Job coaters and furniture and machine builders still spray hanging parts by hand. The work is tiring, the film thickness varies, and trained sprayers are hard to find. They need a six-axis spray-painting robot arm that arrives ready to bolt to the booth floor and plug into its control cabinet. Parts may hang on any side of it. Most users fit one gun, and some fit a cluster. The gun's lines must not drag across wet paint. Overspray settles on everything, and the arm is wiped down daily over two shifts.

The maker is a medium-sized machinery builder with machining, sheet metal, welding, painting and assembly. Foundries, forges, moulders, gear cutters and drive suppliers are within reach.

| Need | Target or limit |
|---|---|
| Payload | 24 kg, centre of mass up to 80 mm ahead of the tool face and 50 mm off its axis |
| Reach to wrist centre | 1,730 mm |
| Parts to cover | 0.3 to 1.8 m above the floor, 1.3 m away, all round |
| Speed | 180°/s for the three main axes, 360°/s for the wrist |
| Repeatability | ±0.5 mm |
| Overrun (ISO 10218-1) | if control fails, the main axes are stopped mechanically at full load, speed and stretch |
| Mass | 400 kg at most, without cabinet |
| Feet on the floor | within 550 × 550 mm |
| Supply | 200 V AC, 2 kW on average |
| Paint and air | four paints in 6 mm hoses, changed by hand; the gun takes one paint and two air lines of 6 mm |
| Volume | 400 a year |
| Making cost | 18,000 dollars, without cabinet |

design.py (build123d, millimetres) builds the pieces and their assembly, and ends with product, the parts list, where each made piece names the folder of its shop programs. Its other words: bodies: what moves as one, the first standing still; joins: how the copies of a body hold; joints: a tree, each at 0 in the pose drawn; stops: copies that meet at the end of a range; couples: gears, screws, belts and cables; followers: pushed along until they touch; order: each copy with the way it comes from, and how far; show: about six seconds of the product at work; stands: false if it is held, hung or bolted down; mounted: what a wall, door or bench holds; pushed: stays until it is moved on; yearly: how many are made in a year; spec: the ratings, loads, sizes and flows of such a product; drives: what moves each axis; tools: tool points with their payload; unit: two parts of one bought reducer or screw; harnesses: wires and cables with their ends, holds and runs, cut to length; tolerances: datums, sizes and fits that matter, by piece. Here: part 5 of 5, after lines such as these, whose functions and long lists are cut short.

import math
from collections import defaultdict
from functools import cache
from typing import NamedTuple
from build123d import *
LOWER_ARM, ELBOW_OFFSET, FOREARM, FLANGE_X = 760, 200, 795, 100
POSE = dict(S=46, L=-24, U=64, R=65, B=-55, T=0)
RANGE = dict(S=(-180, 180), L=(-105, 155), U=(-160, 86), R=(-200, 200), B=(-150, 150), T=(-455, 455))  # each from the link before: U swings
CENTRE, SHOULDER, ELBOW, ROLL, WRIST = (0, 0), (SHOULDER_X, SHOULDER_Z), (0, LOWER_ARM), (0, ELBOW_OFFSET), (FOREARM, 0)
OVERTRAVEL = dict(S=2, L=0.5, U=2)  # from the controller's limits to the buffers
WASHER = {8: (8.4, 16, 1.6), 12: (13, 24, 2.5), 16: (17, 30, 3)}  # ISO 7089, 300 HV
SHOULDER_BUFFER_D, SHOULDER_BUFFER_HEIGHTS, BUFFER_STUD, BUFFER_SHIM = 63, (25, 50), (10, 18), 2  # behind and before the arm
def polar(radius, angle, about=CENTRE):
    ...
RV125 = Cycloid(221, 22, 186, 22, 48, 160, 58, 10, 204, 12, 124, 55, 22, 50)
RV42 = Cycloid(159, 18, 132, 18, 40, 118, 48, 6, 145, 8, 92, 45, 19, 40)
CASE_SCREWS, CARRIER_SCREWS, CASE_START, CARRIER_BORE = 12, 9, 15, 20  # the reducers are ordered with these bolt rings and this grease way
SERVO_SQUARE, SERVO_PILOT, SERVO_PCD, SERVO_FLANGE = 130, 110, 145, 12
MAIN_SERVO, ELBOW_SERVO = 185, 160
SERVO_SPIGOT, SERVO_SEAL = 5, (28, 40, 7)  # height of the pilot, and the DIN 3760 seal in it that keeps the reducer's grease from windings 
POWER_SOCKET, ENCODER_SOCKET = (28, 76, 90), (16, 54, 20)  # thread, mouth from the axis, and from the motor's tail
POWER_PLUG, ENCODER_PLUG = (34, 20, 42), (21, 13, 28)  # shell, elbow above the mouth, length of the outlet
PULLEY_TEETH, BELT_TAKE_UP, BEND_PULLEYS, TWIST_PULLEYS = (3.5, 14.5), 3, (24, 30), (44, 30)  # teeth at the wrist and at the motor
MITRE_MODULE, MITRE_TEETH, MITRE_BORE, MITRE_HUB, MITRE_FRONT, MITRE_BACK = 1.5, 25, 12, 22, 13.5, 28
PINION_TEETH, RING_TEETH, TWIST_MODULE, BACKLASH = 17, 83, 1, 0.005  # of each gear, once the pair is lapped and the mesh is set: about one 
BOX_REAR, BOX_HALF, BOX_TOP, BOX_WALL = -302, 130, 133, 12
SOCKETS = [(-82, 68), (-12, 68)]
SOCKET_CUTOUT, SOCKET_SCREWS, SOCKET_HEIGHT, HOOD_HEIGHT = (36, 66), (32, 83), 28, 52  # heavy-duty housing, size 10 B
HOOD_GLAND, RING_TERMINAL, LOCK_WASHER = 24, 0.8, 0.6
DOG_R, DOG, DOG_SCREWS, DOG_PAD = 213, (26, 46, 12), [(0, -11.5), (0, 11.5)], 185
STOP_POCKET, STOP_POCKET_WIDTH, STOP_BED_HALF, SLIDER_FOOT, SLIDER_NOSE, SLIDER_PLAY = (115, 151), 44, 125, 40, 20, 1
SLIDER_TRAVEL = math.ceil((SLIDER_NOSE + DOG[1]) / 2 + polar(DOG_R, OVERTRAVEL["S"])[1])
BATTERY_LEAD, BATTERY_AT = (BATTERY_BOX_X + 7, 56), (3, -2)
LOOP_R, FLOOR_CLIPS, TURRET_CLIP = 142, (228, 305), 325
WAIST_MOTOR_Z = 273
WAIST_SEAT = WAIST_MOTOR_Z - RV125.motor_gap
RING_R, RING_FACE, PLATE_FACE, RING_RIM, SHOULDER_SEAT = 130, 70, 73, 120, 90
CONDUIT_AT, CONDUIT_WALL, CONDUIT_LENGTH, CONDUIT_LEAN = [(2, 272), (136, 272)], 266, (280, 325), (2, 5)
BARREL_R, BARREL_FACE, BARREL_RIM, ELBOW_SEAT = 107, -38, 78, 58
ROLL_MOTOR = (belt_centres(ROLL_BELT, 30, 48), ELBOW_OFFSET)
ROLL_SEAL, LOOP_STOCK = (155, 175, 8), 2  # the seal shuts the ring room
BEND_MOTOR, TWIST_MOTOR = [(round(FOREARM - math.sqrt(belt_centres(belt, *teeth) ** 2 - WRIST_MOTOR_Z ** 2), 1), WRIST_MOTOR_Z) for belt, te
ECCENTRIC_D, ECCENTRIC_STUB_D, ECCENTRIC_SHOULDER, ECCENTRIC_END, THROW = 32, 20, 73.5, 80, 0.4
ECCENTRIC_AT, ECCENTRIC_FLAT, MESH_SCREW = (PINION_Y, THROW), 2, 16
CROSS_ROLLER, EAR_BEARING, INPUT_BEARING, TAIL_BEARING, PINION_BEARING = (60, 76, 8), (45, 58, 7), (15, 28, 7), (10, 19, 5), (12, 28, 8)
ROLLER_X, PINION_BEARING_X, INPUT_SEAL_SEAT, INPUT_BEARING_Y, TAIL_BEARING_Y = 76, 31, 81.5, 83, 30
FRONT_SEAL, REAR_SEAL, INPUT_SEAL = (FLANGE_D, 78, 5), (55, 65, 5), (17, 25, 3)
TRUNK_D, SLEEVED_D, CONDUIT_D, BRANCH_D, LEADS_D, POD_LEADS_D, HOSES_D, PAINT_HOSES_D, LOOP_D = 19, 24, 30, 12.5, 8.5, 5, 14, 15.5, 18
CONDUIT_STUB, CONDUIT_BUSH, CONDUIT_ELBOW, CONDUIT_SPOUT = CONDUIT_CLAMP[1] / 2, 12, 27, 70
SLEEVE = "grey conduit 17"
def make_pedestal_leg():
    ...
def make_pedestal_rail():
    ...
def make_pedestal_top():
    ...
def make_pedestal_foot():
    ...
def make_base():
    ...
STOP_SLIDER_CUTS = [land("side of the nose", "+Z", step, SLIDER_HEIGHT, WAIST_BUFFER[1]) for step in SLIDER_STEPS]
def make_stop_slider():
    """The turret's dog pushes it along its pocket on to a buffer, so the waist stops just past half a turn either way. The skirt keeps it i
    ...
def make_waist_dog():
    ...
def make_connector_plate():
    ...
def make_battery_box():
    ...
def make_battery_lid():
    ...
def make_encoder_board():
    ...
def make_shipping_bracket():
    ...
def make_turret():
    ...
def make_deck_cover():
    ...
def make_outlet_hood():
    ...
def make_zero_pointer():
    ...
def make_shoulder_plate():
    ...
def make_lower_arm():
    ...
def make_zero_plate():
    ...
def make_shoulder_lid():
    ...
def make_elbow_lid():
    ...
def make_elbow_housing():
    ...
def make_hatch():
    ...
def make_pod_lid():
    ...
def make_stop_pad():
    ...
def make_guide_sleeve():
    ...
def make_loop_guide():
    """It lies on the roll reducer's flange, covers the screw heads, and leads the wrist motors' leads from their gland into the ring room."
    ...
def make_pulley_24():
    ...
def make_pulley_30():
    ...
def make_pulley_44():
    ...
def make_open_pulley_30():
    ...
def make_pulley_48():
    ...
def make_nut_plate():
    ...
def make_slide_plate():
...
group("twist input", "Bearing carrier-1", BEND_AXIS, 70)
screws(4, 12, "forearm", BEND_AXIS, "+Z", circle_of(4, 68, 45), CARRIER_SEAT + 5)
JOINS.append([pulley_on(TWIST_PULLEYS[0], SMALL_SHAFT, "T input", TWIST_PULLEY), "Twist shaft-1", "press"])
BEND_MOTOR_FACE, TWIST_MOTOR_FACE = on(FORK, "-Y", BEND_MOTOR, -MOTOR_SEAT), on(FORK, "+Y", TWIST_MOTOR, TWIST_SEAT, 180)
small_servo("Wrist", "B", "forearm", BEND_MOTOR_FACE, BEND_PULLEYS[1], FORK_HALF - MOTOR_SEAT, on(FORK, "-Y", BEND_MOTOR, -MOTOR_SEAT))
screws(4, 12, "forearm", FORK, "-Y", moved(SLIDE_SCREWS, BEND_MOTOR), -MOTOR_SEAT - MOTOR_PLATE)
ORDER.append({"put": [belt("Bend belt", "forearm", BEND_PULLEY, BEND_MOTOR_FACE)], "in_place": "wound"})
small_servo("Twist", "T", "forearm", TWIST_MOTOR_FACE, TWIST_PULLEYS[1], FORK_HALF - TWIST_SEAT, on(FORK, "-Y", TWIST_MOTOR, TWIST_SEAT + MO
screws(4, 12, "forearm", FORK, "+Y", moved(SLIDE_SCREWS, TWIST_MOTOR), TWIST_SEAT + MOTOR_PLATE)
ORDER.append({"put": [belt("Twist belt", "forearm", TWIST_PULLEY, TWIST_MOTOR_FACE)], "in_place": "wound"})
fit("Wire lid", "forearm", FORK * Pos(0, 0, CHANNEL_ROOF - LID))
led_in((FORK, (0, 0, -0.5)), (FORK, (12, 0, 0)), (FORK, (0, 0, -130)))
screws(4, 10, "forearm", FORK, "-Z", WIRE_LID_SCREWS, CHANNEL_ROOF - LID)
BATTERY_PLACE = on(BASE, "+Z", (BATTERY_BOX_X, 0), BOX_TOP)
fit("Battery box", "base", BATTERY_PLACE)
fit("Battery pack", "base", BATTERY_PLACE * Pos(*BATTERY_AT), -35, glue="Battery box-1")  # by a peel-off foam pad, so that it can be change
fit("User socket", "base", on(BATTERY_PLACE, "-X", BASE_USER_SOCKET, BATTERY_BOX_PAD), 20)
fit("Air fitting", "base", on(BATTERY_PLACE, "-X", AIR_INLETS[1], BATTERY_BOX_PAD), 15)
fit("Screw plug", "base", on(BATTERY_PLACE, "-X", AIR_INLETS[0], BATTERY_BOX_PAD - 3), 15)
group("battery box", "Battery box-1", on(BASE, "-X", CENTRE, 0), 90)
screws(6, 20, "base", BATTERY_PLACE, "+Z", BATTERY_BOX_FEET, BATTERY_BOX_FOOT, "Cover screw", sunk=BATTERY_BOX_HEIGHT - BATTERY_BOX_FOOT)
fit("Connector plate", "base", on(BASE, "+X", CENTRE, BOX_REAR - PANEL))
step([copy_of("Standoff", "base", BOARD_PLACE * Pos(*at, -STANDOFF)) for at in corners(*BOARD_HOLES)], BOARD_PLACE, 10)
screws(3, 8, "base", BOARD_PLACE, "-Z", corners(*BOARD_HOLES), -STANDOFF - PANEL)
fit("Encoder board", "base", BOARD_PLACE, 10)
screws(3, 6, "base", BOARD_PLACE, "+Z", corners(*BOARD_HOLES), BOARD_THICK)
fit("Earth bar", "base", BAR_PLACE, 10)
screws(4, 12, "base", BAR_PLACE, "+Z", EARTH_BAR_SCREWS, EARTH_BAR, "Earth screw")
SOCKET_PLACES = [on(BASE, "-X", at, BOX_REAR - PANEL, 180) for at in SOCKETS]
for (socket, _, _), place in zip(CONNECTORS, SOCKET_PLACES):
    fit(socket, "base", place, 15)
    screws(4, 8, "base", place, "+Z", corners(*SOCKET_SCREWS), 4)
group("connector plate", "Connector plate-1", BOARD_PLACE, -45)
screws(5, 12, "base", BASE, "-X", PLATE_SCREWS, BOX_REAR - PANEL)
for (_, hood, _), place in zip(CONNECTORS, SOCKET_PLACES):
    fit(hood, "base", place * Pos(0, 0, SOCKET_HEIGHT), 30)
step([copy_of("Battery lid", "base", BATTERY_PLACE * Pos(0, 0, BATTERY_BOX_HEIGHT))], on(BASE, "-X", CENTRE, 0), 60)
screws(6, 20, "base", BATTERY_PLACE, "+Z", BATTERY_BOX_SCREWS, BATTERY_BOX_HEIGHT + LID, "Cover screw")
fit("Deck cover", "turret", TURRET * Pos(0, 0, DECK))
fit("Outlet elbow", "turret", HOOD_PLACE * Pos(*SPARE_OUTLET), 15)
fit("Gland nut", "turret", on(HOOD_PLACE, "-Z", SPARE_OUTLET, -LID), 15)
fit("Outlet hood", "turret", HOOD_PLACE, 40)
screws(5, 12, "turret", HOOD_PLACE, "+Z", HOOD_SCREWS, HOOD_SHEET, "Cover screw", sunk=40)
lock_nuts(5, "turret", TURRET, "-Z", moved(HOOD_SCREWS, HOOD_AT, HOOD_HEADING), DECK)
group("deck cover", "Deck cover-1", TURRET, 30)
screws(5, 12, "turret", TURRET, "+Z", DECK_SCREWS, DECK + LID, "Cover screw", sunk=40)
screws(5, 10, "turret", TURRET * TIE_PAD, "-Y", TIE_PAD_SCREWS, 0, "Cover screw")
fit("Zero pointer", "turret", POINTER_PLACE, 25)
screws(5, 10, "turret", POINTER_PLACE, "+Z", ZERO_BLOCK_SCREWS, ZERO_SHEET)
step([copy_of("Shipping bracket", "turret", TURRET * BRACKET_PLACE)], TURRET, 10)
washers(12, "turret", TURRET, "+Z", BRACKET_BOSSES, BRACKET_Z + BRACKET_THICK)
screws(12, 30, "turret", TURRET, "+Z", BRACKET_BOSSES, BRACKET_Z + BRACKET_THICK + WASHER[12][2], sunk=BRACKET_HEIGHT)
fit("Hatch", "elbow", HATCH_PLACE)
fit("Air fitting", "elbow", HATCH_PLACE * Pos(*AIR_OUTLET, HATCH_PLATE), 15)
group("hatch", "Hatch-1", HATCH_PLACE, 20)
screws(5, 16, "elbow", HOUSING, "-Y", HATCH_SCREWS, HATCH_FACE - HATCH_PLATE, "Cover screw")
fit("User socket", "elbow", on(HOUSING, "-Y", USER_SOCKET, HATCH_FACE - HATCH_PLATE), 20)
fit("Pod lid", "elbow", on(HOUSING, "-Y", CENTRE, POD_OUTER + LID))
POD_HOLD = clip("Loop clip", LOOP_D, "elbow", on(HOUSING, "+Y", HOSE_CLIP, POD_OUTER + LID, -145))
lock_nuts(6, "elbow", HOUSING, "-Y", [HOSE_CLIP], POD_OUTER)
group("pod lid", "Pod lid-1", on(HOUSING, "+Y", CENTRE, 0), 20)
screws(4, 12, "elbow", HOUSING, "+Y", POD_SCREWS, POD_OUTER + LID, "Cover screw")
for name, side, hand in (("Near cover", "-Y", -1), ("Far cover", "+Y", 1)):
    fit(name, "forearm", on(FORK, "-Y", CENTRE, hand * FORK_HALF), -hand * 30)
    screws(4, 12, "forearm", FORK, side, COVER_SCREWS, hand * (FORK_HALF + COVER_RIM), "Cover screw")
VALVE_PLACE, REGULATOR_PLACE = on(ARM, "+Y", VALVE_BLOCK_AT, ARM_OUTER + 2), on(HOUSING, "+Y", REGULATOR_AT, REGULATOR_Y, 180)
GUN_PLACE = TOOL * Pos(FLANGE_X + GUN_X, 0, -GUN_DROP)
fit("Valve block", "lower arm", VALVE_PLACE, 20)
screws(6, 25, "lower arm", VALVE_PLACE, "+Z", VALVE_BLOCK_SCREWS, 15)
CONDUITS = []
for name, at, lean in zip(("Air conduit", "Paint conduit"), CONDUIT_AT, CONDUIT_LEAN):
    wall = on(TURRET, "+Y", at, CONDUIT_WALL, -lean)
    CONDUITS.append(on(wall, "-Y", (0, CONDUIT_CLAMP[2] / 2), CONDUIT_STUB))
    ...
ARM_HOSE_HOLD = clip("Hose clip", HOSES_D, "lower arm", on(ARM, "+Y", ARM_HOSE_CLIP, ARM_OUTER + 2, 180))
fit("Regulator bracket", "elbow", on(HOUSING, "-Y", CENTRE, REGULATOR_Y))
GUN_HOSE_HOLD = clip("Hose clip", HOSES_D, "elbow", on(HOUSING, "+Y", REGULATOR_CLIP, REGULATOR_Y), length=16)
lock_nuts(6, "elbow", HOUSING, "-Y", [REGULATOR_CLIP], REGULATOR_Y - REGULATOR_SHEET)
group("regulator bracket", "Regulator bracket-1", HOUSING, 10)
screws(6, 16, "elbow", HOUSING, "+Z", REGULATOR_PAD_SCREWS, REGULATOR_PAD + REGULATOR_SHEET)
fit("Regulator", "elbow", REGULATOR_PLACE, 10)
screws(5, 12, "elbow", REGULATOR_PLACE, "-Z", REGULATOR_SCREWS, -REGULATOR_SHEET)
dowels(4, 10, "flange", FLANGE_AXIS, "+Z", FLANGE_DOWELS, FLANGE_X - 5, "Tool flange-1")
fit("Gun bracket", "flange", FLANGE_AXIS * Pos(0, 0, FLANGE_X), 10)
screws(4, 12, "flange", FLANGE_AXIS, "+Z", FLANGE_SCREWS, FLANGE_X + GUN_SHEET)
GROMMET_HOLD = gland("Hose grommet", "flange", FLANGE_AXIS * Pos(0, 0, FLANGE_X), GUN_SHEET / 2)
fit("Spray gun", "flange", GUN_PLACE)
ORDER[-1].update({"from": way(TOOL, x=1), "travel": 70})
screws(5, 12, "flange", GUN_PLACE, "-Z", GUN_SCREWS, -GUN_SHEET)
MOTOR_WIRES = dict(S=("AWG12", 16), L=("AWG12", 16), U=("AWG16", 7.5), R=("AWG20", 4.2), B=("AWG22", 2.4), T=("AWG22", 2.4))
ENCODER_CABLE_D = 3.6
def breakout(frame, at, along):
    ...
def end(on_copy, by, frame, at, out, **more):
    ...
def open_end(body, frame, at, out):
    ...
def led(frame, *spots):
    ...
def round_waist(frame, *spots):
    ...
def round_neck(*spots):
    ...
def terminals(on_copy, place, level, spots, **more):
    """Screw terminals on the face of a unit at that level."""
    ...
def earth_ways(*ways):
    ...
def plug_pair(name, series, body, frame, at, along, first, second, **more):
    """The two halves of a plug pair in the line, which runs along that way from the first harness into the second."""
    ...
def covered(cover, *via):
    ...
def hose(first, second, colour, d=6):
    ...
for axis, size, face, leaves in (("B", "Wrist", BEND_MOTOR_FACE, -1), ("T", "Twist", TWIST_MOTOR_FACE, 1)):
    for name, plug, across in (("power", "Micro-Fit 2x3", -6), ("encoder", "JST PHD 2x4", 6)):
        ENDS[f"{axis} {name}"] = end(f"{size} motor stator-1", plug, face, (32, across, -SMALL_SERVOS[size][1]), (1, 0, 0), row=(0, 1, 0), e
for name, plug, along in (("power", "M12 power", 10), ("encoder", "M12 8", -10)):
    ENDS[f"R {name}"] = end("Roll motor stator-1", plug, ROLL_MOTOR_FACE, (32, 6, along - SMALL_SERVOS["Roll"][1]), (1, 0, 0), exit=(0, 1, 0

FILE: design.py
PAIRS = {name: plug_pair(name, series, "turret", TURRET, at, (0.3, -1, 0), "Main", "Turret leads", keyed="axis marked on both housings") for name, series, at in (
    ("S phases", "Mega-Fit 2x2", (-168, -22, 250)), ("L phases", "Mega-Fit 2x2", (-168, -22, 268)), ("S signals", "Micro-Fit 2x5", (-184, -27, 252)), ("L signals", "Micro-Fit 2x6", (-184, -27, 268)))}
PAIRS |= {name: plug_pair(name, series, "elbow", HOUSING, at, (lean, 0, 1), "Main", leads) for name, series, leads, at, lean in (
    ("U phases", "Mini-Fit 2x3", "Elbow leads", (110, 2, 52), -0.2), ("U signals", "Micro-Fit 2x4", "Elbow leads", (112, -13, 52), -0.2),
    ("R phases", "Micro-Fit 2x3", "Roll leads", (128, 2, 50), 0), ("R signals", "Micro-Fit 2x5", "Roll leads", (130, -13, 50), 0),
    ("wrist phases", "Micro-Fit 2x6", "Wrist leads", (154, 4, 44), 0.8), ("wrist signals", "Micro-Fit 2x7", "Wrist leads", (154, -11, 44), 0.8))}

ENDS |= {f"{axis} board": {"board": "Encoder board-1", "ref": f"J{k}", "keyed": "axis marked on housing and board"} for k, axis in enumerate(POSE, 2)}
CODING = "opposite genders, different inserts and coding pins"
POWER_PINS = [(x, y + 3.5) for y in (-15, 0, 15) for x in (-10, 0, 10)] + [(x, y - 4) for y in (-15, 0, 15) for x in (-9, -3, 3, 9)]
ENDS |= {"power": terminals("Power socket-1", SOCKET_PLACES[0], -6, POWER_PINS, keyed=CODING), "bar": earth_ways(2, 3, 4, 5),
         "brakes": terminals("Bulkhead socket-1", SOCKET_PLACES[1], -6, [(x, 6 * k - 18) for k in range(6) for x in (-10, -6)], keyed=CODING),
         "air in": end("Air fitting-1", "fitting", PLACES["Air fitting"][0], (0, 0, -7), (0, 0, -1)), "air out": end("Air fitting-2", "fitting", PLACES["Air fitting"][1], (0, 0, -7), (0, 0, -1)),
         "earth": end(EARTH_SCREW, "ring M5", EARTH_PLACE, (0, 0, 0), (-1, -0.2, 0), row=(0, 0, 1))}
HOLDS |= {name: hold | {"after": hold["by"]} for name, hold in HOLDS.items() if name not in WAIST_HOLDS}
HOLDS |= {"board": breakout(BASE, (-216, 4, 68), (0.2, -1, 0)), "window": breakout(BASE, (-184, -58, 62), (1, -0.6, -0.1)), "bay": breakout(TURRET, (*polar(LOOP_R, 192), 238), (-0.2, 1, 0.3)),
          "plugs": breakout(TURRET, (-138, -88, 256), (0.8, -0.7, 0)), "shoulder": breakout(TURRET, (48, -128, 352), (0, 0, 1)), "hatch": breakout(HOUSING, (124, 34, 40), (-0.4, -0.1, -1)),
          "elbow": breakout(HOUSING, (-36, -62, 170), (-0.7, -0.4, -0.6)), "motors": breakout(FORK, (400, 56, 72), (1, 0, 0))}
RUNS = {
    "Main": [
        *[[f"{axis} board", 95 + 20 * (k // 2), "board"] for k, axis in enumerate(POSE)], ["board", 85, "window"], ["power", 170, "window"], ["bar", 165, "window"], ["brakes", 175, "window"], ["window", 80, "earth"], covered("braid", "window", 110, "floor"),
        covered("braid", "floor", 205, "loop"), covered("braid", "loop", 760, *round_waist(BASE, *((a, 38) for a in range(340, 450, 35)), (475, 56), (485, 102), (475, 148), (445, 169), (405, 171)), "boss"),
        covered("braid", "boss", 342, *round_waist(TURRET, (305, 184), (280, 206), (250, 218), (220, 224)), "bay"), covered("braid", "bay", 104, "box", 236, *led(TURRET, (-132, 150, 249), (-84, 220, 249)), "bend", 172, "outlet"),
        *[["bay", 120, *led(TURRET, (-148, 10, 260), (-168, 28, 268), (-186, 10, 264)), name] for name in list(PAIRS)[:4]],
        covered(SLEEVE, "outlet", 585, *led(TURRET, (126, 236, 459), (138, 238, 574), (90, 238, 679), (8, 236, 760)), "arm1"), covered(SLEEVE, "arm1", 100, "arm2"),
        covered(SLEEVE, "arm2", 580, *led(ARM, (-45, 246, 600), (-8, 280, 705), (84, 282, 740), (125, 210, 685)), "side"), ["side", 105, "hatch"],
        *[["hatch", 95, *led(HOUSING, (120, 28, 14), (120, 2, 10)), name] for name in list(PAIRS)[4:]],
        ["air in", 390, *led(BASE, (-270, -45, 162), (-270, 0, 180), (-268, 48, 165), (-268, 54, BOX_TOP - 6), (-248, 42, 96), (-222, -15, 82)), "window"], ["side", 205, *led(HOUSING, (142, 40, 80), (168, 22, 92), (176, 2, 80)), "air out"]],
    "Turret leads": [
        *[[name, 65 if "phases" in name else 74, "plugs"] for name in list(PAIRS)[:4]], covered("sleeve", "plugs", 235, *round_waist(TURRET, (240, 252), (265, 246), (283, 246)), "deck"), covered("sleeve", "deck", 70, "shoulder"),
        *[covered("sleeve", "shoulder", length, name) for name, length in (("S power", 150), ("L power", 135), ("S encoder", 180), ("L encoder", 150))]],
    "Elbow leads": [
        *[[name, 130, *led(HOUSING, (78, -8, 96)), "top"] for name in ("U phases", "U signals")],
        covered("sleeve", "top", 140, *led(HOUSING, (8, -30, 196)), "elbow"), covered("sleeve", "elbow", 148, "U power"), covered("sleeve", "elbow", 165, "U encoder")],
    "Roll leads": [
        *[[name, 125, *led(HOUSING, (106, 12, 98)), "pod"] for name in ("R phases", "R signals")],
        covered("sleeve", "pod", 100, *led(HOUSING, (90, 120, 118)), "R power"), covered("sleeve", "pod", 105, *led(HOUSING, (76, 120, 120)), "R encoder")],
    "Wrist leads": [
        *[[name, 115, *led(HOUSING, (186, 14, 78)), "wrist"] for name in ("wrist phases", "wrist signals")], covered("sleeve", "wrist", 210, *led(HOUSING, (194, 128, 92), (207, 155, 140), (218, 146, 186)), "roll"),
        # the roll axis is crossed by a U that rolls round the neck: it bends, and is not twisted
        covered("sleeve", "roll", 540, *round_neck(*((a, 222) for a in range(40, 255, 30)), (278, 233), (289, 259), (278, 285), (250, 296), (220, 294), (190, 284), (160, 276), (135, 280)), "neck"),
        ["neck", 105, *led(FORK, (345, 48, 58)), "motors"], *[["motors", length, f"{axis} {name}"] for axis, length in (("B", 50), ("T", 100)) for name in ("power", "encoder")]]}
WIRES, CABLES, PINS_TAKEN = defaultdict(list), defaultdict(list), defaultdict(int)
WIRES["Main"].append(["PE", "bar.4", "earth.1", "AWG12 PTFE green-yellow"])
CABLES["Main"].append(hose("air in", "air out", "blue"))


def next_pin(plug):
    PINS_TAKEN[plug] += 1
    return str(PINS_TAKEN[plug])


for (axis, (size, amps)), leads in zip(MOTOR_WIRES.items(), ("Turret leads", "Turret leads", "Elbow leads", "Roll leads", "Wrist leads", "Wrist leads")):
    large, (phases, signals) = axis in "SLU", [f"{'wrist' if axis in 'BT' else axis} {name}" for name in ("phases", "signals")]
    wires = [(f"{axis}_{phase}", "power", phases, size, colour, amps) for phase, colour in zip("UVW", ("red", "white", "blue"))] + [("PE", "bar" if large else "power", phases, size, "green-yellow", 0)]
    wires += [(net, "brakes", signals if axis in "SL" else phases, "AWG22" if axis == "R" else "AWG24", colour, 0.5 if large else 0.3) for net, colour in ((f"{axis}_BRAKE", "orange"), ("BRAKE_0V", "black"))]
    for net, source, pair, gauge, colour, load in wires:
        first, middle, last = [f"{plug}.{next_pin(plug)}" for plug in (source, pair, f"{axis} power")]
        WIRES["Main"].append([net, first, middle, f"{gauge} PTFE {colour}", load])
        WIRES[leads].append([net, middle, last, f"{gauge} PTFE {colour}", load])
    cores = [("+5V", "red", 0.125), ("GND", "black", 0.125), (f"{axis}_DP", "blue", 0.01), (f"{axis}_DN", "white", 0.01), ("BAT", "orange", 0.001), ("GND", "brown", 0.001), ("SHIELD", "grey", 0)]
    cores = [[net, str(pin), next_pin(signals), colour, load] for pin, (net, colour, load) in enumerate(cores, 1)]
    for harness, start in (("Main", f"{axis} board"), (leads, f"{axis} encoder")):
        CABLES[harness].append({"kind": "7x0.14 screened robot cable, FEP, three twisted pairs and a drain wire", "d": ENCODER_CABLE_D, "from": start, "to": signals, "cores": cores})


def arm_harness(name):
    main = name == "Main"
    stops = {stop for run in RUNS[name] for stop in (run["via"] if isinstance(run, dict) else run) if isinstance(stop, str)}
    ends = {pair: first | {"after": ARM_STANDS} if main else second for pair, (first, second) in PAIRS.items()} | ENDS
    return {"name": name, "after": EARTH_SCREW if main else ARM_STANDS, "runs": RUNS[name], "wires": WIRES[name], "cables": CABLES[name],
            "ends": {stop: ends[stop] for stop in ends if stop in stops}, "holds": {stop: HOLDS[stop] for stop in HOLDS if stop in stops}}


SIGNALS = [("+5V", "AWG22 red", 0.75), ("GND", "AWG22 black", 0.75), *((f"{axis}_D{sign}", f"AWG26 {colour}", 0.01) for axis in POSE for sign, colour in (("P", "blue"), ("N", "white"))), ("SHIELD", "AWG22 grey", 0)]
FRAME_SCREWS = [(0, 28), (0, -28)]
BATTERY_PAIR = plug_pair("plug", "JST SM 2", "base", BASE, (-287, 24, 193), (0, 1, 0), "Battery", "Battery leads")
HARNESSES = [
    *map(arm_harness, RUNS),
    {"name": "Signal", "after": "Bulkhead socket-1", "runs": [covered("twisted", "socket", 110, "board")], "wires": [[net, f"socket.{pin}", f"board.{pin}", wire, amps] for pin, (net, wire, amps) in enumerate(SIGNALS, 1)],
     "ends": {"board": {"board": "Encoder board-1", "ref": "J1"},
              "socket": terminals("Bulkhead socket-1", SOCKET_PLACES[1], -6, [(x, 6 * k - 18) for k in range(7) for x in (6, 10)] + FRAME_SCREWS[:1], keyed=CODING)}},
    {"name": "Earth link", "after": "Bulkhead socket-1", "ends": {"frame": terminals("Power socket-1", SOCKET_PLACES[0], -6, FRAME_SCREWS[:1]), "bar": earth_ways(6)},
     "runs": [["frame", 55, "bar"]], "wires": [["PE", "frame.1", "bar.1", "AWG12 PTFE green-yellow"]]},
    {"name": "Screen link", "after": "Bulkhead socket-1", "ends": {"frame": terminals("Bulkhead socket-1", SOCKET_PLACES[1], -6, FRAME_SCREWS[1:]), "bar": earth_ways(1)},
     "runs": [["frame", 55, "bar"]], "wires": [["SHIELD>PE", "frame.1", "bar.1", "AWG16 PTFE green-yellow"]]},
    # two plugs lie under the battery lid: the fresh pack goes on the free one before the old pack is pulled, so the axes keep their zeros
    {"name": "Battery leads", "after": "Twist belt-1", "holds": {"hole": breakout(BASE, (-275, 59, BOX_TOP - 4), (0, 0, -1))},
     "ends": {"plug": BATTERY_PAIR[1], "spare": end("Battery box-1", "JST SM 2", BASE, (-294, 24, 180), (0, 1, 0), row=(0, 0, 1)), **{ref: {"board": "Encoder board-1", "ref": ref, "keyed": "alike on purpose: either socket takes either lead"} for ref in ("J8", "J9")}},
     "runs": [["plug", 90, "hole"], ["spare", 75, "hole"], ["hole", 80, "J8"], ["hole", 90, "J9"]],
     "wires": [[net, f"{plug}.{pin}", f"{ref}.{pin}", f"AWG24 {colour}", 0.001] for plug, ref, cell in (("plug", "J8", "CELL1"), ("spare", "J9", "CELL2")) for pin, net, colour in ((1, cell, "red"), (2, "GND", "black"))]},
    {"name": "Battery", "after": "@battery box", "ends": {"pack": end("Battery pack-1", "lead", BATTERY_PLACE * Pos(*BATTERY_AT), (-8, -26, 15), (0, -1, 0)), "plug": BATTERY_PAIR[0]},
     "runs": [["pack", 115, *led(BASE, (-286, -48, 172), (-287, -24, 193)), "plug"]], "wires": [["CELL1", "pack.1", "plug.1", "AWG24 red", 0.001], ["GND", "pack.2", "plug.2", "AWG24 black", 0.001]]}]

for (socket, hood, _), (y, _), place, (name, kind, d) in zip(CONNECTORS, SOCKETS, SOCKET_PLACES, (("Power cable", "22-core robot power cable", 20), ("Encoder cable", "26-core screened robot cable", 14))):
    HARNESSES.append({"name": name, "runs": [["hood", 640, *led(BASE, (-478, y, 15), (-515, y, -90), (-512, y, -300)), "cabinet"]], "cables": [{"kind": "black " + kind, "d": d, "from": "hood", "to": "cabinet"}],
                      "ends": {"hood": end(socket + "-1", "heavy-duty", place, (0, -13, SOCKET_HEIGHT + HOOD_HEIGHT + HOOD_GLAND), (0, 0, 1), drawn=hood + "-1", keyed=CODING), "cabinet": open_end("base", FLOOR, (-500, y, 12), (0, 0, 1))}})

# ---------------------------------------------------------------- hoses: air and four paints to the valves, then trigger air, atomising air and paint to the gun
# The booth's solenoid valves switch trigger air and atomising air; pilot air sets the regulator, by the line inside the arm.
# The loops at the shoulder give the slack for its whole range
# The two supply bundles rise from a duct in the booth's floor and trail round the pedestal as the waist turns
# While the gun's hoses run through the wrist, the controller keeps the sum of R and T within half a turn either way: the fan is the same after half a turn.
GUN_LINES = [("trigger", "blue", -12), ("paint", "black", 0), ("air", "blue", 12)]
CONDUIT_MOUTHS = [{"by": f"{name} conduit-1", "at": spot(place, 0, 0, length - CONDUIT_BUSH / 2), "along": way(place, z=1)} for name, place, length in zip(("Air", "Paint"), CONDUITS, CONDUIT_LENGTH)]
CONDUIT_SPOUTS = [{"by": f"{name} conduit-1", "at": spot(place, 0, CONDUIT_SPOUT - CONDUIT_BUSH / 2, -CONDUIT_ELBOW), "along": way(place, y=1)} for name, place in zip(("Air", "Paint"), CONDUITS)]
GUN_PORTS = dict(trigger=(-22, 0, 56), paint=(2, -23, 20), air=(16, 0, -18))
HARNESSES += [
    {"name": "Air supply", "holds": {"spout": CONDUIT_SPOUTS[0], "mouth": CONDUIT_MOUTHS[0], "fork": breakout(ARM, (-106, 236, 340), (-0.1, -0.4, 1))},
     "ends": {"supply": open_end("base", FLOOR, (-30, 560, 12), (0, 0, 1)), **{f"inlet {k}": end("Valve block-1", "fitting", VALVE_PLACE, (x, 84, 11), (0, 1, 0)) for k, x in enumerate((-13, -3))}},
     "runs": [covered("blue spiral", "supply", 1550, *led(FLOOR, (-40, 580, 140), (-170, 720, 250), (-390, 740, 330), (-500, 580, 520), (-390, 380, 700)), "spout"),
              covered("white spiral", "spout", CONDUIT_LENGTH[0] + 72, *led(CONDUITS[0], (0, 24, -26), (0, 8, -19), (0, 0, 10), (0, 0, 140)), "mouth") | {"in": "Air conduit-1", "dressed": True},
              covered("white spiral", "mouth", 640, *led(TURRET, (1, 287, 620), (40, 296, 735), (135, 300, 775), (175, 290, 700), (80, 272, 650), (-30, 258, 700)), "fork"),
              *[["fork", 48, f"inlet {k}"] for k in range(2)]],
     "cables": [hose("supply", f"inlet {k}", "blue", 8) for k in range(2)]},
    {"name": "Paint supply", "holds": {"spout": CONDUIT_SPOUTS[1], "mouth": CONDUIT_MOUTHS[1], "arm": ARM_HOSE_HOLD},
     "ends": {"supply": open_end("base", FLOOR, (90, 580, 12), (0, 0, 1)), **{f"valve {k}": end("Valve block-1", "fitting", VALVE_PLACE * inlet, (0, 0, INLET_LEG), (0, 0, 1)) for k, inlet in enumerate(VALVE_INLETS)}},
     "runs": [covered("blue spiral", "supply", 1620, *led(FLOOR, (80, 600, 140), (-40, 760, 250), (-270, 800, 330), (-400, 650, 520), (-320, 440, 700)), "spout"),
              {"via": ["spout", CONDUIT_LENGTH[1] + 72, *led(CONDUITS[1], (0, 24, -26), (0, 8, -19), (0, 0, 10), (0, 0, 160)), "mouth"], "in": "Paint conduit-1", "dressed": True},
              ["mouth", 425, *led(TURRET, (112, 290, 650), (165, 290, 690), (170, 268, 625), (60, 255, 610)), "arm"],
              *[["arm", 334 - 45 * k, *led(ARM, (-118, 246, 322), (-160 + k, 258, 442 - y)), f"valve {k}"] for k, y in enumerate(VALVES)]],
     "cables": [hose("supply", f"valve {k}", "white") for k in range(len(VALVES))]},
    {"name": "Elbow hoses", "holds": {"start": breakout(ARM, (-110, 228, 606), (0.05, 0, 1)), "pod": POD_HOLD},
     "ends": {**{f"{name} valve": end("Valve block-1", "fitting", VALVE_PLACE, (x * 0.75 - 8, -84, 11), (0, -1, 0)) for name, _, x in GUN_LINES},
              **{f"{name} in": end("Regulator-1", "fitting", REGULATOR_PLACE, (x, 10 if name == "paint" else -8, 40), (0, 0, 1)) for name, _, x in GUN_LINES}},
     "runs": [*[[f"{name} valve", 53, "start"] for name, _, _ in GUN_LINES], covered("white spiral", "start", 560, *led(ARM, (-86, 224, 700), (-42, 208, 795), (55, 188, 860), (155, 152, 855)), "pod"),
              ["pod", 450, *led(HOUSING, (60, 142, 275), (40, 135, 345), (72, 105, 412), (125, 65, 415), (120, 32, 360)), "paint in"], *[["pod", 225, *led(HOUSING, (84, 120, 285), (84, 55, 314)), f"{name} in"] for name in ("trigger", "air")]],
     "cables": [hose(f"{name} valve", f"{name} in", colour, 8) for name, colour, _ in GUN_LINES]},
    {"name": "Pilot supply", "cables": [hose("booth", "inlet", "blue")], "holds": {"mouth": breakout(BASE, (-350, 55, 80), (-0.4, 0.6, -0.7))},
     "ends": {"booth": open_end("base", FLOOR, (-620, 90, 16), (1, 0, 0)), "inlet": end("Air fitting-1", "fitting", PLACES["Air fitting"][0], (0, 0, 20), (0, 0, 1))},
     "runs": [["inlet", 165, *led(BASE, (-350, -45, 142), (-345, 15, 112)), "mouth"], covered("blue conduit 22", "mouth", 710, *led(BASE, (-410, 88, -20), (-455, 90, -180), (-480, 90, -380)), "booth")]},
    {"name": "Pilot air", "cables": [hose("outlet", "regulator", "blue")],
     "ends": {"outlet": end("Air fitting-2", "fitting", PLACES["Air fitting"][1], (0, 0, 20), (0, 0, 1)), "regulator": end("Regulator-1", "fitting", REGULATOR_PLACE, (-22, 0, 22), (-1, 0, 0))},
     "runs": [["outlet", 900, *led(HOUSING, (148, -92, 55), (108, -98, 10), (135, -92, -48), (180, -90, -22), (188, -98, 45), (140, -108, 60), (122, -108, 0), (168, -104, -18), (184, -108, 70), (140, -102, 160), (116, -62, 245), (134, -28, 292)), "regulator"]]},
    {"name": "Gun hoses", "holds": {"start": GUN_HOSE_HOLD, "flange": GROMMET_HOLD},
     "ends": {**{f"{name} out": end("Regulator-1", "fitting", REGULATOR_PLACE, (x, -20, 22), (0, -1, 0)) for name, _, x in GUN_LINES},
              **{name: end("Spray gun-1", "fitting", GUN_PLACE, at, (-1, 0, 0)) for name, at in GUN_PORTS.items()}},
     "runs": [*[[f"{name} out", 58, "start"] for name, _, _ in GUN_LINES],
              covered("white spiral", "start", 960, *led(HOUSING, (140, -8, 196)), *led(FORK, (280, 0, -10), (437, 0, -38), (551, 0, -67), (658, 0, -74), (740, 0, -56)), *led(HAND, (20, 0, 0)), "flange"),
              *[["flange", length, name] for name, length in zip(GUN_PORTS, (150, 180, 215))]],
     "cables": [hose(f"{name} out", name, colour) for name, colour, _ in GUN_LINES]}]


def copies(name, piece):
    return [place * piece for place in PLACES[name]]


if __name__ == "__main__":
    assembly = Compound(children=[
        *copies("Pedestal top", make_pedestal_top()),  # Pedestal top
        *copies("Pedestal leg", make_pedestal_leg()),  # Pedestal leg
        *copies("Pedestal rail", make_pedestal_rail()),  # Pedestal rail
        *copies("Pedestal foot", make_pedestal_foot()),  # Pedestal foot
        *copies("Base", make_base()),  # Base
        *copies("Turret", make_turret()),  # Turret
        *copies("Shoulder plate", make_shoulder_plate()),  # Shoulder plate
        *copies("Lower arm", make_lower_arm()),  # Lower arm
        *copies("Elbow housing", make_elbow_housing()),  # Elbow housing
        *copies("Pulley 48", make_pulley_48()),  # Pulley 48
        *copies("Guide sleeve", make_guide_sleeve()),  # Guide sleeve
        *copies("Stop pad", make_stop_pad()),  # Stop pad
        *copies("Shoulder lid", make_shoulder_lid()),  # Shoulder lid
        *copies("Elbow lid", make_elbow_lid()),  # Elbow lid
        *copies("Forearm", make_forearm()),  # Forearm
        *copies("Wrist body", make_wrist_body()),  # Wrist body
        *copies("Pinion shaft", make_pinion_shaft()),  # Pinion shaft
        *copies("Wrist nose", make_wrist_nose()),  # Wrist nose
        *copies("Tool flange", make_tool_flange()),  # Tool flange
        *copies("Ring gear", make_ring_gear()),  # Ring gear
        *copies("Wrist cap", make_wrist_cap()),  # Wrist cap
        *copies("Pulley 24", make_pulley_24()),  # Pulley 24
        *copies("Bearing carrier", make_bearing_carrier()),  # Bearing carrier
        *copies("Twist shaft", make_twist_shaft()),  # Twist shaft
        *copies("Pulley 44", make_pulley_44()),  # Pulley 44
        *copies("Slide plate", make_slide_plate()),  # Slide plate
        *copies("Pulley 30", make_pulley_30()),  # Pulley 30
        *copies("Nut plate", make_nut_plate()),  # Nut plate
        *copies("Open pulley 30", make_open_pulley_30()),  # Open pulley 30
        *copies("Wire lid", make_wire_lid()),  # Wire lid
        *copies("Battery box", make_battery_box()),  # Battery box
        *copies("Connector plate", make_connector_plate()),  # Connector plate
        *copies("Encoder board", make_encoder_board()),  # Encoder board
        *copies("Battery lid", make_battery_lid()),  # Battery lid
        *copies("Deck cover", make_deck_cover()),  # Deck cover
        *copies("Outlet hood", make_outlet_hood()),  # Outlet hood
        *copies("Zero pointer", make_zero_pointer()),  # Zero pointer
        *copies("Shipping bracket", make_shipping_bracket()),  # Shipping bracket
        *copies("Hatch", make_hatch()),  # Hatch
        *copies("Pod lid", make_pod_lid()),  # Pod lid
        *copies("Near cover", make_near_cover()),  # Near cover
        *copies("Far cover", make_far_cover()),  # Far cover
        *copies("Regulator bracket", make_regulator_bracket()),  # Regulator bracket
        *copies("Gun bracket", make_gun_bracket()),  # Gun bracket
        *copies("Stop slider", make_stop_slider()),  # Stop slider
        *copies("Zero plate", make_zero_plate()),  # Zero plate
        *copies("Loop guide", make_loop_guide()),  # Loop guide
        *copies("Ear ring", make_ear_ring()),  # Ear ring
        *copies("Tail cap", make_tail_cap()),  # Tail cap

        *copies("Waist dog", make_waist_dog()),  # Waist dog
        *copies("Eccentric sleeve", make_eccentric_sleeve()),  # Eccentric sleeve
        *copies("Anchor", make_anchor()),  # Anchor
        *copies("Trunk clip", make_p_clip(TRUNK_D)),  # Trunk clip
        *copies("Grease plug", make_set_screw(6)),  # Grease plug
        *copies("Main reducer case", make_cycloid_case(RV125)),  # Main reducer case
        *copies("Main reducer carrier", make_cycloid_carrier(RV125)),  # Main reducer carrier
        *copies("Main reducer bearing", make_cycloid_bearing(RV125)),  # Main reducer bearing
        *copies("Main reducer disc", make_cycloid_disc(RV125)),  # Main reducer disc
        *copies("Main reducer crank", make_cycloid_crank(RV125)),  # Main reducer crank
        *copies("Main O-ring", make_o_ring(RV125)),  # Main O-ring
        *copies("Main motor stator", make_servo_stator(MAIN_SERVO)),  # Main motor stator
        *copies("Main motor rotor", make_servo_rotor(MAIN_SERVO, RV125)),  # Main motor rotor
        *copies("Main motor brake", make_servo_brake()),  # Main motor brake
        *copies("Main motor encoder", make_servo_encoder()),  # Main motor encoder
        *copies("Motor lip seal", make_lip_seal(*SERVO_SEAL)),  # Motor lip seal
        *copies("Motor O-ring", make_face_o_ring(SERVO_PILOT)),  # Motor O-ring
        *copies("Main reducer input gear", make_input_gear(RV125)),  # Main reducer input gear
        *copies("Power plug", make_elbow_plug(POWER_SOCKET, POWER_PLUG)),  # Power plug
        *copies("Encoder plug", make_elbow_plug(ENCODER_SOCKET, ENCODER_PLUG)),  # Encoder plug
        *copies("Plate O-ring", make_face_o_ring(RV125.body_d)),  # Plate O-ring
        *copies("Carrier O-ring", make_face_o_ring(CARRIER_BORE)),  # Carrier O-ring
        *copies("Waist buffer", make_waist_buffer()),  # Waist buffer
        *copies("Waist seal", make_waist_seal()),  # Waist seal
        *copies("Shoulder buffer", make_shoulder_buffer(SHOULDER_BUFFER_HEIGHTS[0])),  # Shoulder buffer
        *copies("Long shoulder buffer", make_shoulder_buffer(SHOULDER_BUFFER_HEIGHTS[1])),  # Long shoulder buffer
        *copies("Buffer shim", make_washer(10.5, SHOULDER_BUFFER_D, BUFFER_SHIM)),  # Buffer shim
        *copies("Elbow buffer", make_elbow_buffer()),  # Elbow buffer
        *copies("Screw plug", make_set_screw(10)),  # Screw plug
        *copies("Blanking plug", make_set_screw(6)),  # Blanking plug
        *copies("Elbow reducer case", make_cycloid_case(RV42)),  # Elbow reducer case
        *copies("Elbow reducer carrier", make_cycloid_carrier(RV42)),  # Elbow reducer carrier
        *copies("Elbow reducer bearing", make_cycloid_bearing(RV42)),  # Elbow reducer bearing
        *copies("Elbow reducer disc", make_cycloid_disc(RV42)),  # Elbow reducer disc
        *copies("Elbow reducer crank", make_cycloid_crank(RV42)),  # Elbow reducer crank
        *copies("Elbow O-ring", make_o_ring(RV42)),  # Elbow O-ring
        *copies("Elbow motor stator", make_servo_stator(ELBOW_SERVO)),  # Elbow motor stator
        *copies("Elbow motor rotor", make_servo_rotor(ELBOW_SERVO, RV42)),  # Elbow motor rotor
        *copies("Elbow motor brake", make_servo_brake()),  # Elbow motor brake
        *copies("Elbow motor encoder", make_servo_encoder()),  # Elbow motor encoder
        *copies("Elbow reducer input gear", make_input_gear(RV42)),  # Elbow reducer input gear
        *copies("Roll reducer case", make_roll_case()),  # Roll reducer case
        *copies("Roll reducer output", make_roll_output()),  # Roll reducer output
        *copies("Roll wave generator", make_roll_input()),  # Roll wave generator
        *copies("Set screw", make_set_screw(4)),  # Set screw
        *copies("Mesh screw", make_set_screw(4, MESH_SCREW)),  # Mesh screw
        *copies("Roll lip seal", make_lip_seal(*ROLL_SEAL)),  # Roll lip seal
        *copies("Rear lip seal", make_lip_seal(*REAR_SEAL)),  # Rear lip seal
        *copies("Pinion bearing inner", make_inner_ring(*PINION_BEARING)),  # Pinion bearing inner
        *copies("Pinion bearing outer", make_outer_ring(*PINION_BEARING)),  # Pinion bearing outer
        *copies("Mitre key", make_mitre_key()),  # Mitre key
        *copies("Input key", make_input_key()),  # Input key
        *copies("Input shim", make_washer(MITRE_BORE + 0.1, 17, INPUT_SHIM)),  # Input shim
        *copies("Flange bearing inner", make_inner_ring(*CROSS_ROLLER)),  # Flange bearing inner
        *copies("Flange bearing outer", make_outer_ring(*CROSS_ROLLER)),  # Flange bearing outer
        *copies("Front lip seal", make_lip_seal(*FRONT_SEAL)),  # Front lip seal
        *copies("Bend reducer case", make_bend_case()),  # Bend reducer case
        *copies("Bend reducer output", make_bend_output()),  # Bend reducer output
        *copies("Bend wave generator", make_bend_input()),  # Bend wave generator
        *copies("Pulley flange 24", make_pulley_flange(24)),  # Pulley flange 24
        *copies("Mitre gear", make_mitre_gear()),  # Mitre gear
        *copies("Ear bearing inner", make_inner_ring(*EAR_BEARING)),  # Ear bearing inner
        *copies("Ear bearing outer", make_outer_ring(*EAR_BEARING)),  # Ear bearing outer
        *copies("Input bearing inner", make_inner_ring(*INPUT_BEARING)),  # Input bearing inner
        *copies("Input bearing outer", make_outer_ring(*INPUT_BEARING)),  # Input bearing outer
        *copies("Tail bearing inner", make_inner_ring(*TAIL_BEARING)),  # Tail bearing inner
        *copies("Tail bearing outer", make_outer_ring(*TAIL_BEARING)),  # Tail bearing outer
        *copies("Input lip seal", make_lip_seal(*INPUT_SEAL)),  # Input lip seal
        *copies("Circlip", make_circlip()),  # Circlip
        *copies("Mitre shim", make_washer(MITRE_BORE + 0.1, 17, PINION_BEARING_X - MITRE_BACK)),  # Mitre shim
        *copies("Bearing shim", make_washer(22, ECCENTRIC_D - 0.1, BEARING_SHIM)),  # Bearing shim
        *copies("Gear washer", make_washer(4.3, 15, GEAR_WASHER)),  # Gear washer
        *copies("Key", make_key()),  # Key
        *copies("Pulley flange 44", make_pulley_flange(44)),  # Pulley flange 44
        *copies("Wrist motor stator", make_small_stator("Wrist")),  # Wrist motor stator
        *copies("Wrist motor rotor", make_small_rotor("Wrist")),  # Wrist motor rotor
        *copies("Pulley flange 30", make_pulley_flange(30)),  # Pulley flange 30
        *copies("Bend belt", make_belt(math.dist(WRIST, BEND_MOTOR), *BEND_PULLEYS)),  # Bend belt
        *copies("Twist motor stator", make_small_stator("Twist")),  # Twist motor stator
        *copies("Twist motor rotor", make_small_rotor("Twist")),  # Twist motor rotor
        *copies("Twist belt", make_belt(math.dist(WRIST, TWIST_MOTOR), *TWIST_PULLEYS)),  # Twist belt
        *copies("Roll motor stator", make_small_stator("Roll")),  # Roll motor stator
        *copies("Roll motor rotor", make_small_rotor("Roll")),  # Roll motor rotor
        *copies("Roll belt", make_belt(math.dist(ROLL, ROLL_MOTOR), 48, 30)),  # Roll belt
        *copies("Sleeve clip", make_p_clip(SLEEVED_D)),  # Sleeve clip
        *copies("Hose clip", make_p_clip(HOSES_D)),  # Hose clip
        *copies("Trunk gland", make_gland(BRANCH_D, 25)),  # Trunk gland
        *copies("Conduit fitting", make_conduit_fitting()),  # Conduit fitting
        *copies("Lead gland", make_gland(LEADS_D)),  # Lead gland
        *copies("Pod gland", make_gland(POD_LEADS_D)),  # Pod gland
        *copies("Outlet elbow", make_outlet_elbow()),  # Outlet elbow
        *copies("Gland nut", make_gland_nut()),  # Gland nut
        *copies("Lead grommet", make_lead_grommet()),  # Lead grommet
        *copies("Lock nut M6", make_lock_nut(6)),  # Lock nut M6
        *copies("Battery pack", make_battery_pack()),  # Battery pack
        *copies("User socket", make_user_socket()),  # User socket
        *copies("Air fitting", make_air_fitting()),  # Air fitting
        *copies("Standoff", make_standoff()),  # Standoff
        *copies("Earth lock washer", make_earth_lock_washer()),  # Earth lock washer
        *copies("Earth bar", make_earth_bar()),  # Earth bar
        *copies("Power socket", make_bulkhead_socket()),  # Power socket
        *copies("Power hood", make_plug_hood()),  # Power hood
        *copies("Bulkhead socket", make_bulkhead_socket()),  # Bulkhead socket
        *copies("Plug hood", make_plug_hood()),  # Plug hood
        *copies("Lock nut M5", make_lock_nut(5)),  # Lock nut M5
        *copies("Loop clip", make_p_clip(LOOP_D)),  # Loop clip
        *copies("Valve block", make_valve_block()),  # Valve block
        *copies("Conduit clip", make_conduit_clamp()),  # Conduit clip
        *copies("Air conduit", make_conduit(CONDUIT_LENGTH[0], LOOP_D)),  # Air conduit
        *copies("Paint conduit", make_conduit(CONDUIT_LENGTH[1], PAINT_HOSES_D)),  # Paint conduit
        *copies("Regulator", make_regulator()),  # Regulator
        *copies("Hose grommet", make_hose_grommet()),  # Hose grommet
        *copies("Spray gun", make_spray_gun()),  # Spray gun
        *copies("Cover screw M4x12", make_screw(4, 12)),  # Cover screw M4x12
        *copies("Cover screw M4x40", make_screw(4, 40)),  # Cover screw M4x40
        *copies("Cover screw M5x10", make_screw(5, 10)),  # Cover screw M5x10
        *copies("Cover screw M5x12", make_screw(5, 12)),  # Cover screw M5x12
        *copies("Cover screw M5x16", make_screw(5, 16)),  # Cover screw M5x16
        *copies("Cover screw M6x20", make_screw(6, 20)),  # Cover screw M6x20
        *copies("Earth screw M4x12", make_screw(4, 12)),  # Earth screw M4x12
        *copies("Earth screw M5x10", make_screw(5, 10)),  # Earth screw M5x10
        *copies("Screw M3x6", make_screw(3, 6)),  # Screw M3x6
        *copies("Screw M3x8", make_screw(3, 8)),  # Screw M3x8
        *copies("Screw M4x8", make_screw(4, 8)),  # Screw M4x8
        *copies("Screw M4x10", make_screw(4, 10)),  # Screw M4x10
        *copies("Screw M4x12", make_screw(4, 12)),  # Screw M4x12
        *copies("Screw M4x16", make_screw(4, 16)),  # Screw M4x16
        *copies("Screw M4x20", make_screw(4, 20)),  # Screw M4x20
        *copies("Screw M5x10", make_screw(5, 10)),  # Screw M5x10
        *copies("Screw M5x12", make_screw(5, 12)),  # Screw M5x12
        *copies("Screw M5x20", make_screw(5, 20)),  # Screw M5x20
        *copies("Screw M6x12", make_screw(6, 12)),  # Screw M6x12
        *copies("Screw M6x16", make_screw(6, 16)),  # Screw M6x16
        *copies("Screw M6x25", make_screw(6, 25)),  # Screw M6x25
        *copies("Screw M6x30", make_screw(6, 30)),  # Screw M6x30
        *copies("Screw M6x40", make_screw(6, 40)),  # Screw M6x40
        *copies("Screw M6x55", make_screw(6, 55)),  # Screw M6x55
        *copies("Screw M8x25", make_screw(8, 25)),  # Screw M8x25
        *copies("Screw M8x35", make_screw(8, 35)),  # Screw M8x35
        *copies("Screw M8x100", make_screw(8, 100)),  # Screw M8x100
        *copies("Screw M10x35", make_screw(10, 35)),  # Screw M10x35
        *copies("Screw M12x30", make_screw(12, 30)),  # Screw M12x30
        *copies("Screw M12x35", make_screw(12, 35)),  # Screw M12x35
        *copies("Screw M12x40", make_screw(12, 40)),  # Screw M12x40
        *copies("Screw M16x45", make_screw(16, 45)),  # Screw M16x45
        *copies("Washer M8", make_washer(*WASHER[8])),  # Washer M8
        *copies("Washer M12", make_washer(*WASHER[12])),  # Washer M12
        *copies("Washer M16", make_washer(*WASHER[16])),  # Washer M16
        *copies("Dowel 4x10", make_dowel(4, 10)),  # Dowel 4x10
        *copies("Dowel 6x16", make_dowel(6, 16)),  # Dowel 6x16
        *copies("Dowel 6x18", make_dowel(6, 18)),  # Dowel 6x18
        *copies("Dowel 12x30", make_dowel(12, 30)),  # Dowel 12x30
    ])


def travel_of(name):
    """The controller's limits; the three main axes can run on from there to their buffers."""
    return [limit + hand * OVERTRAVEL.get(name, 0) - POSE[name] for hand, limit in zip((-1, 1), RANGE[name])]


def axis_joint(name, parent, child, place):
    return {"name": name, "type": "hinge", "on": parent, "moves": child, "at": spot(place), "axis": way(place, z=1), "range": travel_of(name)}


def spinning(name, parent, place):
    return {"name": name, "type": "hinge", "on": parent, "moves": name, "at": spot(place), "axis": way(place, z=1)}


def drive(joint, motor, number, rated, peak, speed):
    return {"joint": joint, "by": [f"{motor} motor stator-{number}", f"{motor} motor rotor-{number}"], "rated": rated, "peak": peak, "speed": speed, "brake": True}


SHOULDER_AXIS, ELBOW_AXIS = on(ARM, "+Y", CENTRE, SHOULDER_SEAT), on(ARM, "+Y", ELBOW, ELBOW_SEAT)
product = {
    "name": "Six-axis spray-painting robot arm, 24 kg, on a pedestal",
    "yearly": 400,

    "pieces": PIECES,
    "bodies": dict(BODIES),
    "joins": JOINS,
    "joints": [
        axis_joint("S", "base", "turret", BASE * Pos(0, 0, WAIST_SEAT)), axis_joint("L", "turret", "lower arm", SHOULDER_AXIS), axis_joint("U", "lower arm", "elbow", ELBOW_AXIS),
        axis_joint("R", "elbow", "forearm", ROLL_UNIT), axis_joint("B", "forearm", "wrist", BEND_AXIS), axis_joint("T", "wrist", "flange", TWIST_AXIS * Pos(0, 0, ROLLER_X)),
        spinning("S rotor", "turret", TURRET * Pos(0, 0, WAIST_MOTOR_Z)), spinning("L rotor", "turret", SHOULDER_AXIS), spinning("U rotor", "elbow", ELBOW_AXIS),
        spinning("R input", "elbow", ROLL_UNIT), spinning("R rotor", "elbow", ROLL_MOTOR_FACE), spinning("B input", "forearm", BEND_UNIT), spinning("B rotor", "forearm", BEND_MOTOR_FACE),
        spinning("T pinion", "wrist", PINION_AXIS * Pos(0, 0, GEAR_ROOM)), spinning("T input", "wrist", TWIST_PULLEY), spinning("T rotor", "forearm", TWIST_MOTOR_FACE),
        {"name": "waist stop", "type": "slide", "on": "base", "moves": "slider", "at": spot(BASE, -DOG_R, 0, STOP_POCKET[0]), "axis": [0, 1, 0], "range": [-SLIDER_TRAVEL, SLIDER_TRAVEL]}],
    "followers": [{"joint": "waist stop", "between": ["Stop slider-1", "Waist dog-1"], "pushed": True}],
    "stops": [{"joint": joint, "at": at, "between": [striker, buffer]}
              for joint, ends, striker, buffers in (("waist stop", (-SLIDER_TRAVEL, SLIDER_TRAVEL), "Stop slider-1", ("Waist buffer-1", "Waist buffer-2")),
                                                    ("L", travel_of("L"), "Lower arm-1", ("Shoulder buffer-1", "Long shoulder buffer-1")), ("U", travel_of("U"), "Lower arm-1", ("Elbow buffer-1", "Elbow buffer-2")))
              for at, buffer in zip(ends, buffers)],
    "couples": [
        {"follows": "S rotor", "drive": "S", "ratio": -145, "between": ["Main reducer input gear-1", "Main reducer carrier-1"], "unit": True},
        {"follows": "L rotor", "drive": "L", "ratio": 145, "between": ["Main reducer input gear-2", "Main reducer carrier-2"], "unit": True},
        {"follows": "U rotor", "drive": "U", "ratio": -126, "between": ["Elbow reducer input gear-1", "Elbow reducer carrier-1"], "unit": True},
        {"follows": "R input", "drive": "R", "ratio": -50, "between": ["Roll wave generator-1", "Roll reducer output-1"], "unit": True},
        {"follows": "R rotor", "drive": "R input", "between": ["Open pulley 30-1", "Pulley 48-1"], "belt": "Roll belt-1"},
        {"follows": "B input", "drive": "B", "ratio": -100, "between": ["Bend wave generator-1", "Bend reducer output-1"], "unit": True},
        {"follows": "B rotor", "drive": "B input", "between": ["Pulley 30-1", "Pulley 24-1"], "belt": "Bend belt-1"},
        {"follows": "T pinion", "drive": "T", "ratio": -RING_TEETH / PINION_TEETH, "between": ["Pinion shaft-1", "Ring gear-1"]},
        {"follows": "T input", "drive": "T pinion", "ratio": -1, "between": ["Mitre gear-2", "Mitre gear-1"]},
        # bending carries the twist pulley round too, which the controller takes out; this couple counts the twist alone
        {"follows": "T rotor", "drive": "T input", "between": ["Pulley 30-2", "Pulley 44-1"], "belt": "Twist belt-1"}],
    # Axis   motor N m   ratio   rpm at full speed   what limits the torque
    #  S     9.5         145     5320                the motor, at 80% efficiency
    #  L     9.5         145     4830                the motor, at 80% efficiency
    #  U     4.8         126     4620                the reducer
    #  R     1.9         80      5470                the motor: of its 3.0 N m at the reducer, 1.4 go in drag and 1.4 give the rated torque
    #  B     1.27        80      5470                the reducer
    #  T     1.27        35.8    3700                the mitre gears: 6.3 N m rated and 11.3 at the peak, of the 12 that they bear
    "drives": [drive("S", "Main", 1, 1100, 3000, 220), drive("L", "Main", 2, 1100, 3000, 200), drive("U", "Elbow", 1, 412, 1029, 220),
               drive("R", "Roll", 1, 70, 200, 410), drive("B", "Wrist", 1, 52, 107, 410), drive("T", "Twist", 1, 31, 55, 620) | {"with": "B"}],
    "tools": [{"on": "Tool flange-1", "at": spot(TOOL, FLANGE_X, 0, 0), "payload_kg": 24}],
    "tolerances": {"together": [["Wrist body", "Wrist nose"]]},
    "harnesses": HARNESSES,
    "order": ORDER,
    "show": [{"move": dict(S=-45, L=22, U=-28, R=-65, B=20, T=65), "seconds": 1.2}, {"move": dict(S=-90, L=14, U=-16, R=-125, B=0, T=110), "seconds": 1.1},
             {"move": dict(S=-90, L=34, U=-8, R=-112, B=-18, T=90), "seconds": 0.6}, {"move": dict(S=-45, L=26, U=2, R=-65, B=-14, T=65), "seconds": 0.9, "steady": True},
             {"move": dict(S=0, L=34, U=-8, R=-18, B=-18, T=40), "seconds": 0.9, "steady": True}, {"move": dict(S=-30, L=30, U=-85, R=-65, B=155, T=155), "seconds": 1.2},
             {"move": dict(S=0, L=0, U=0, R=0, B=0, T=0), "seconds": 1.2}],
    "spec": {"grams": 268000 + 69000 + 2500,
             "volts": 200, "watts": 2000, "loads": [{"on": "Tool flange-1", "newtons": 240, "way": [0, 0, -1], "at": spot(TOOL, FLANGE_X, 0, 0)}]},
    "stands": False,
    "mounted": MOUNTED,
}
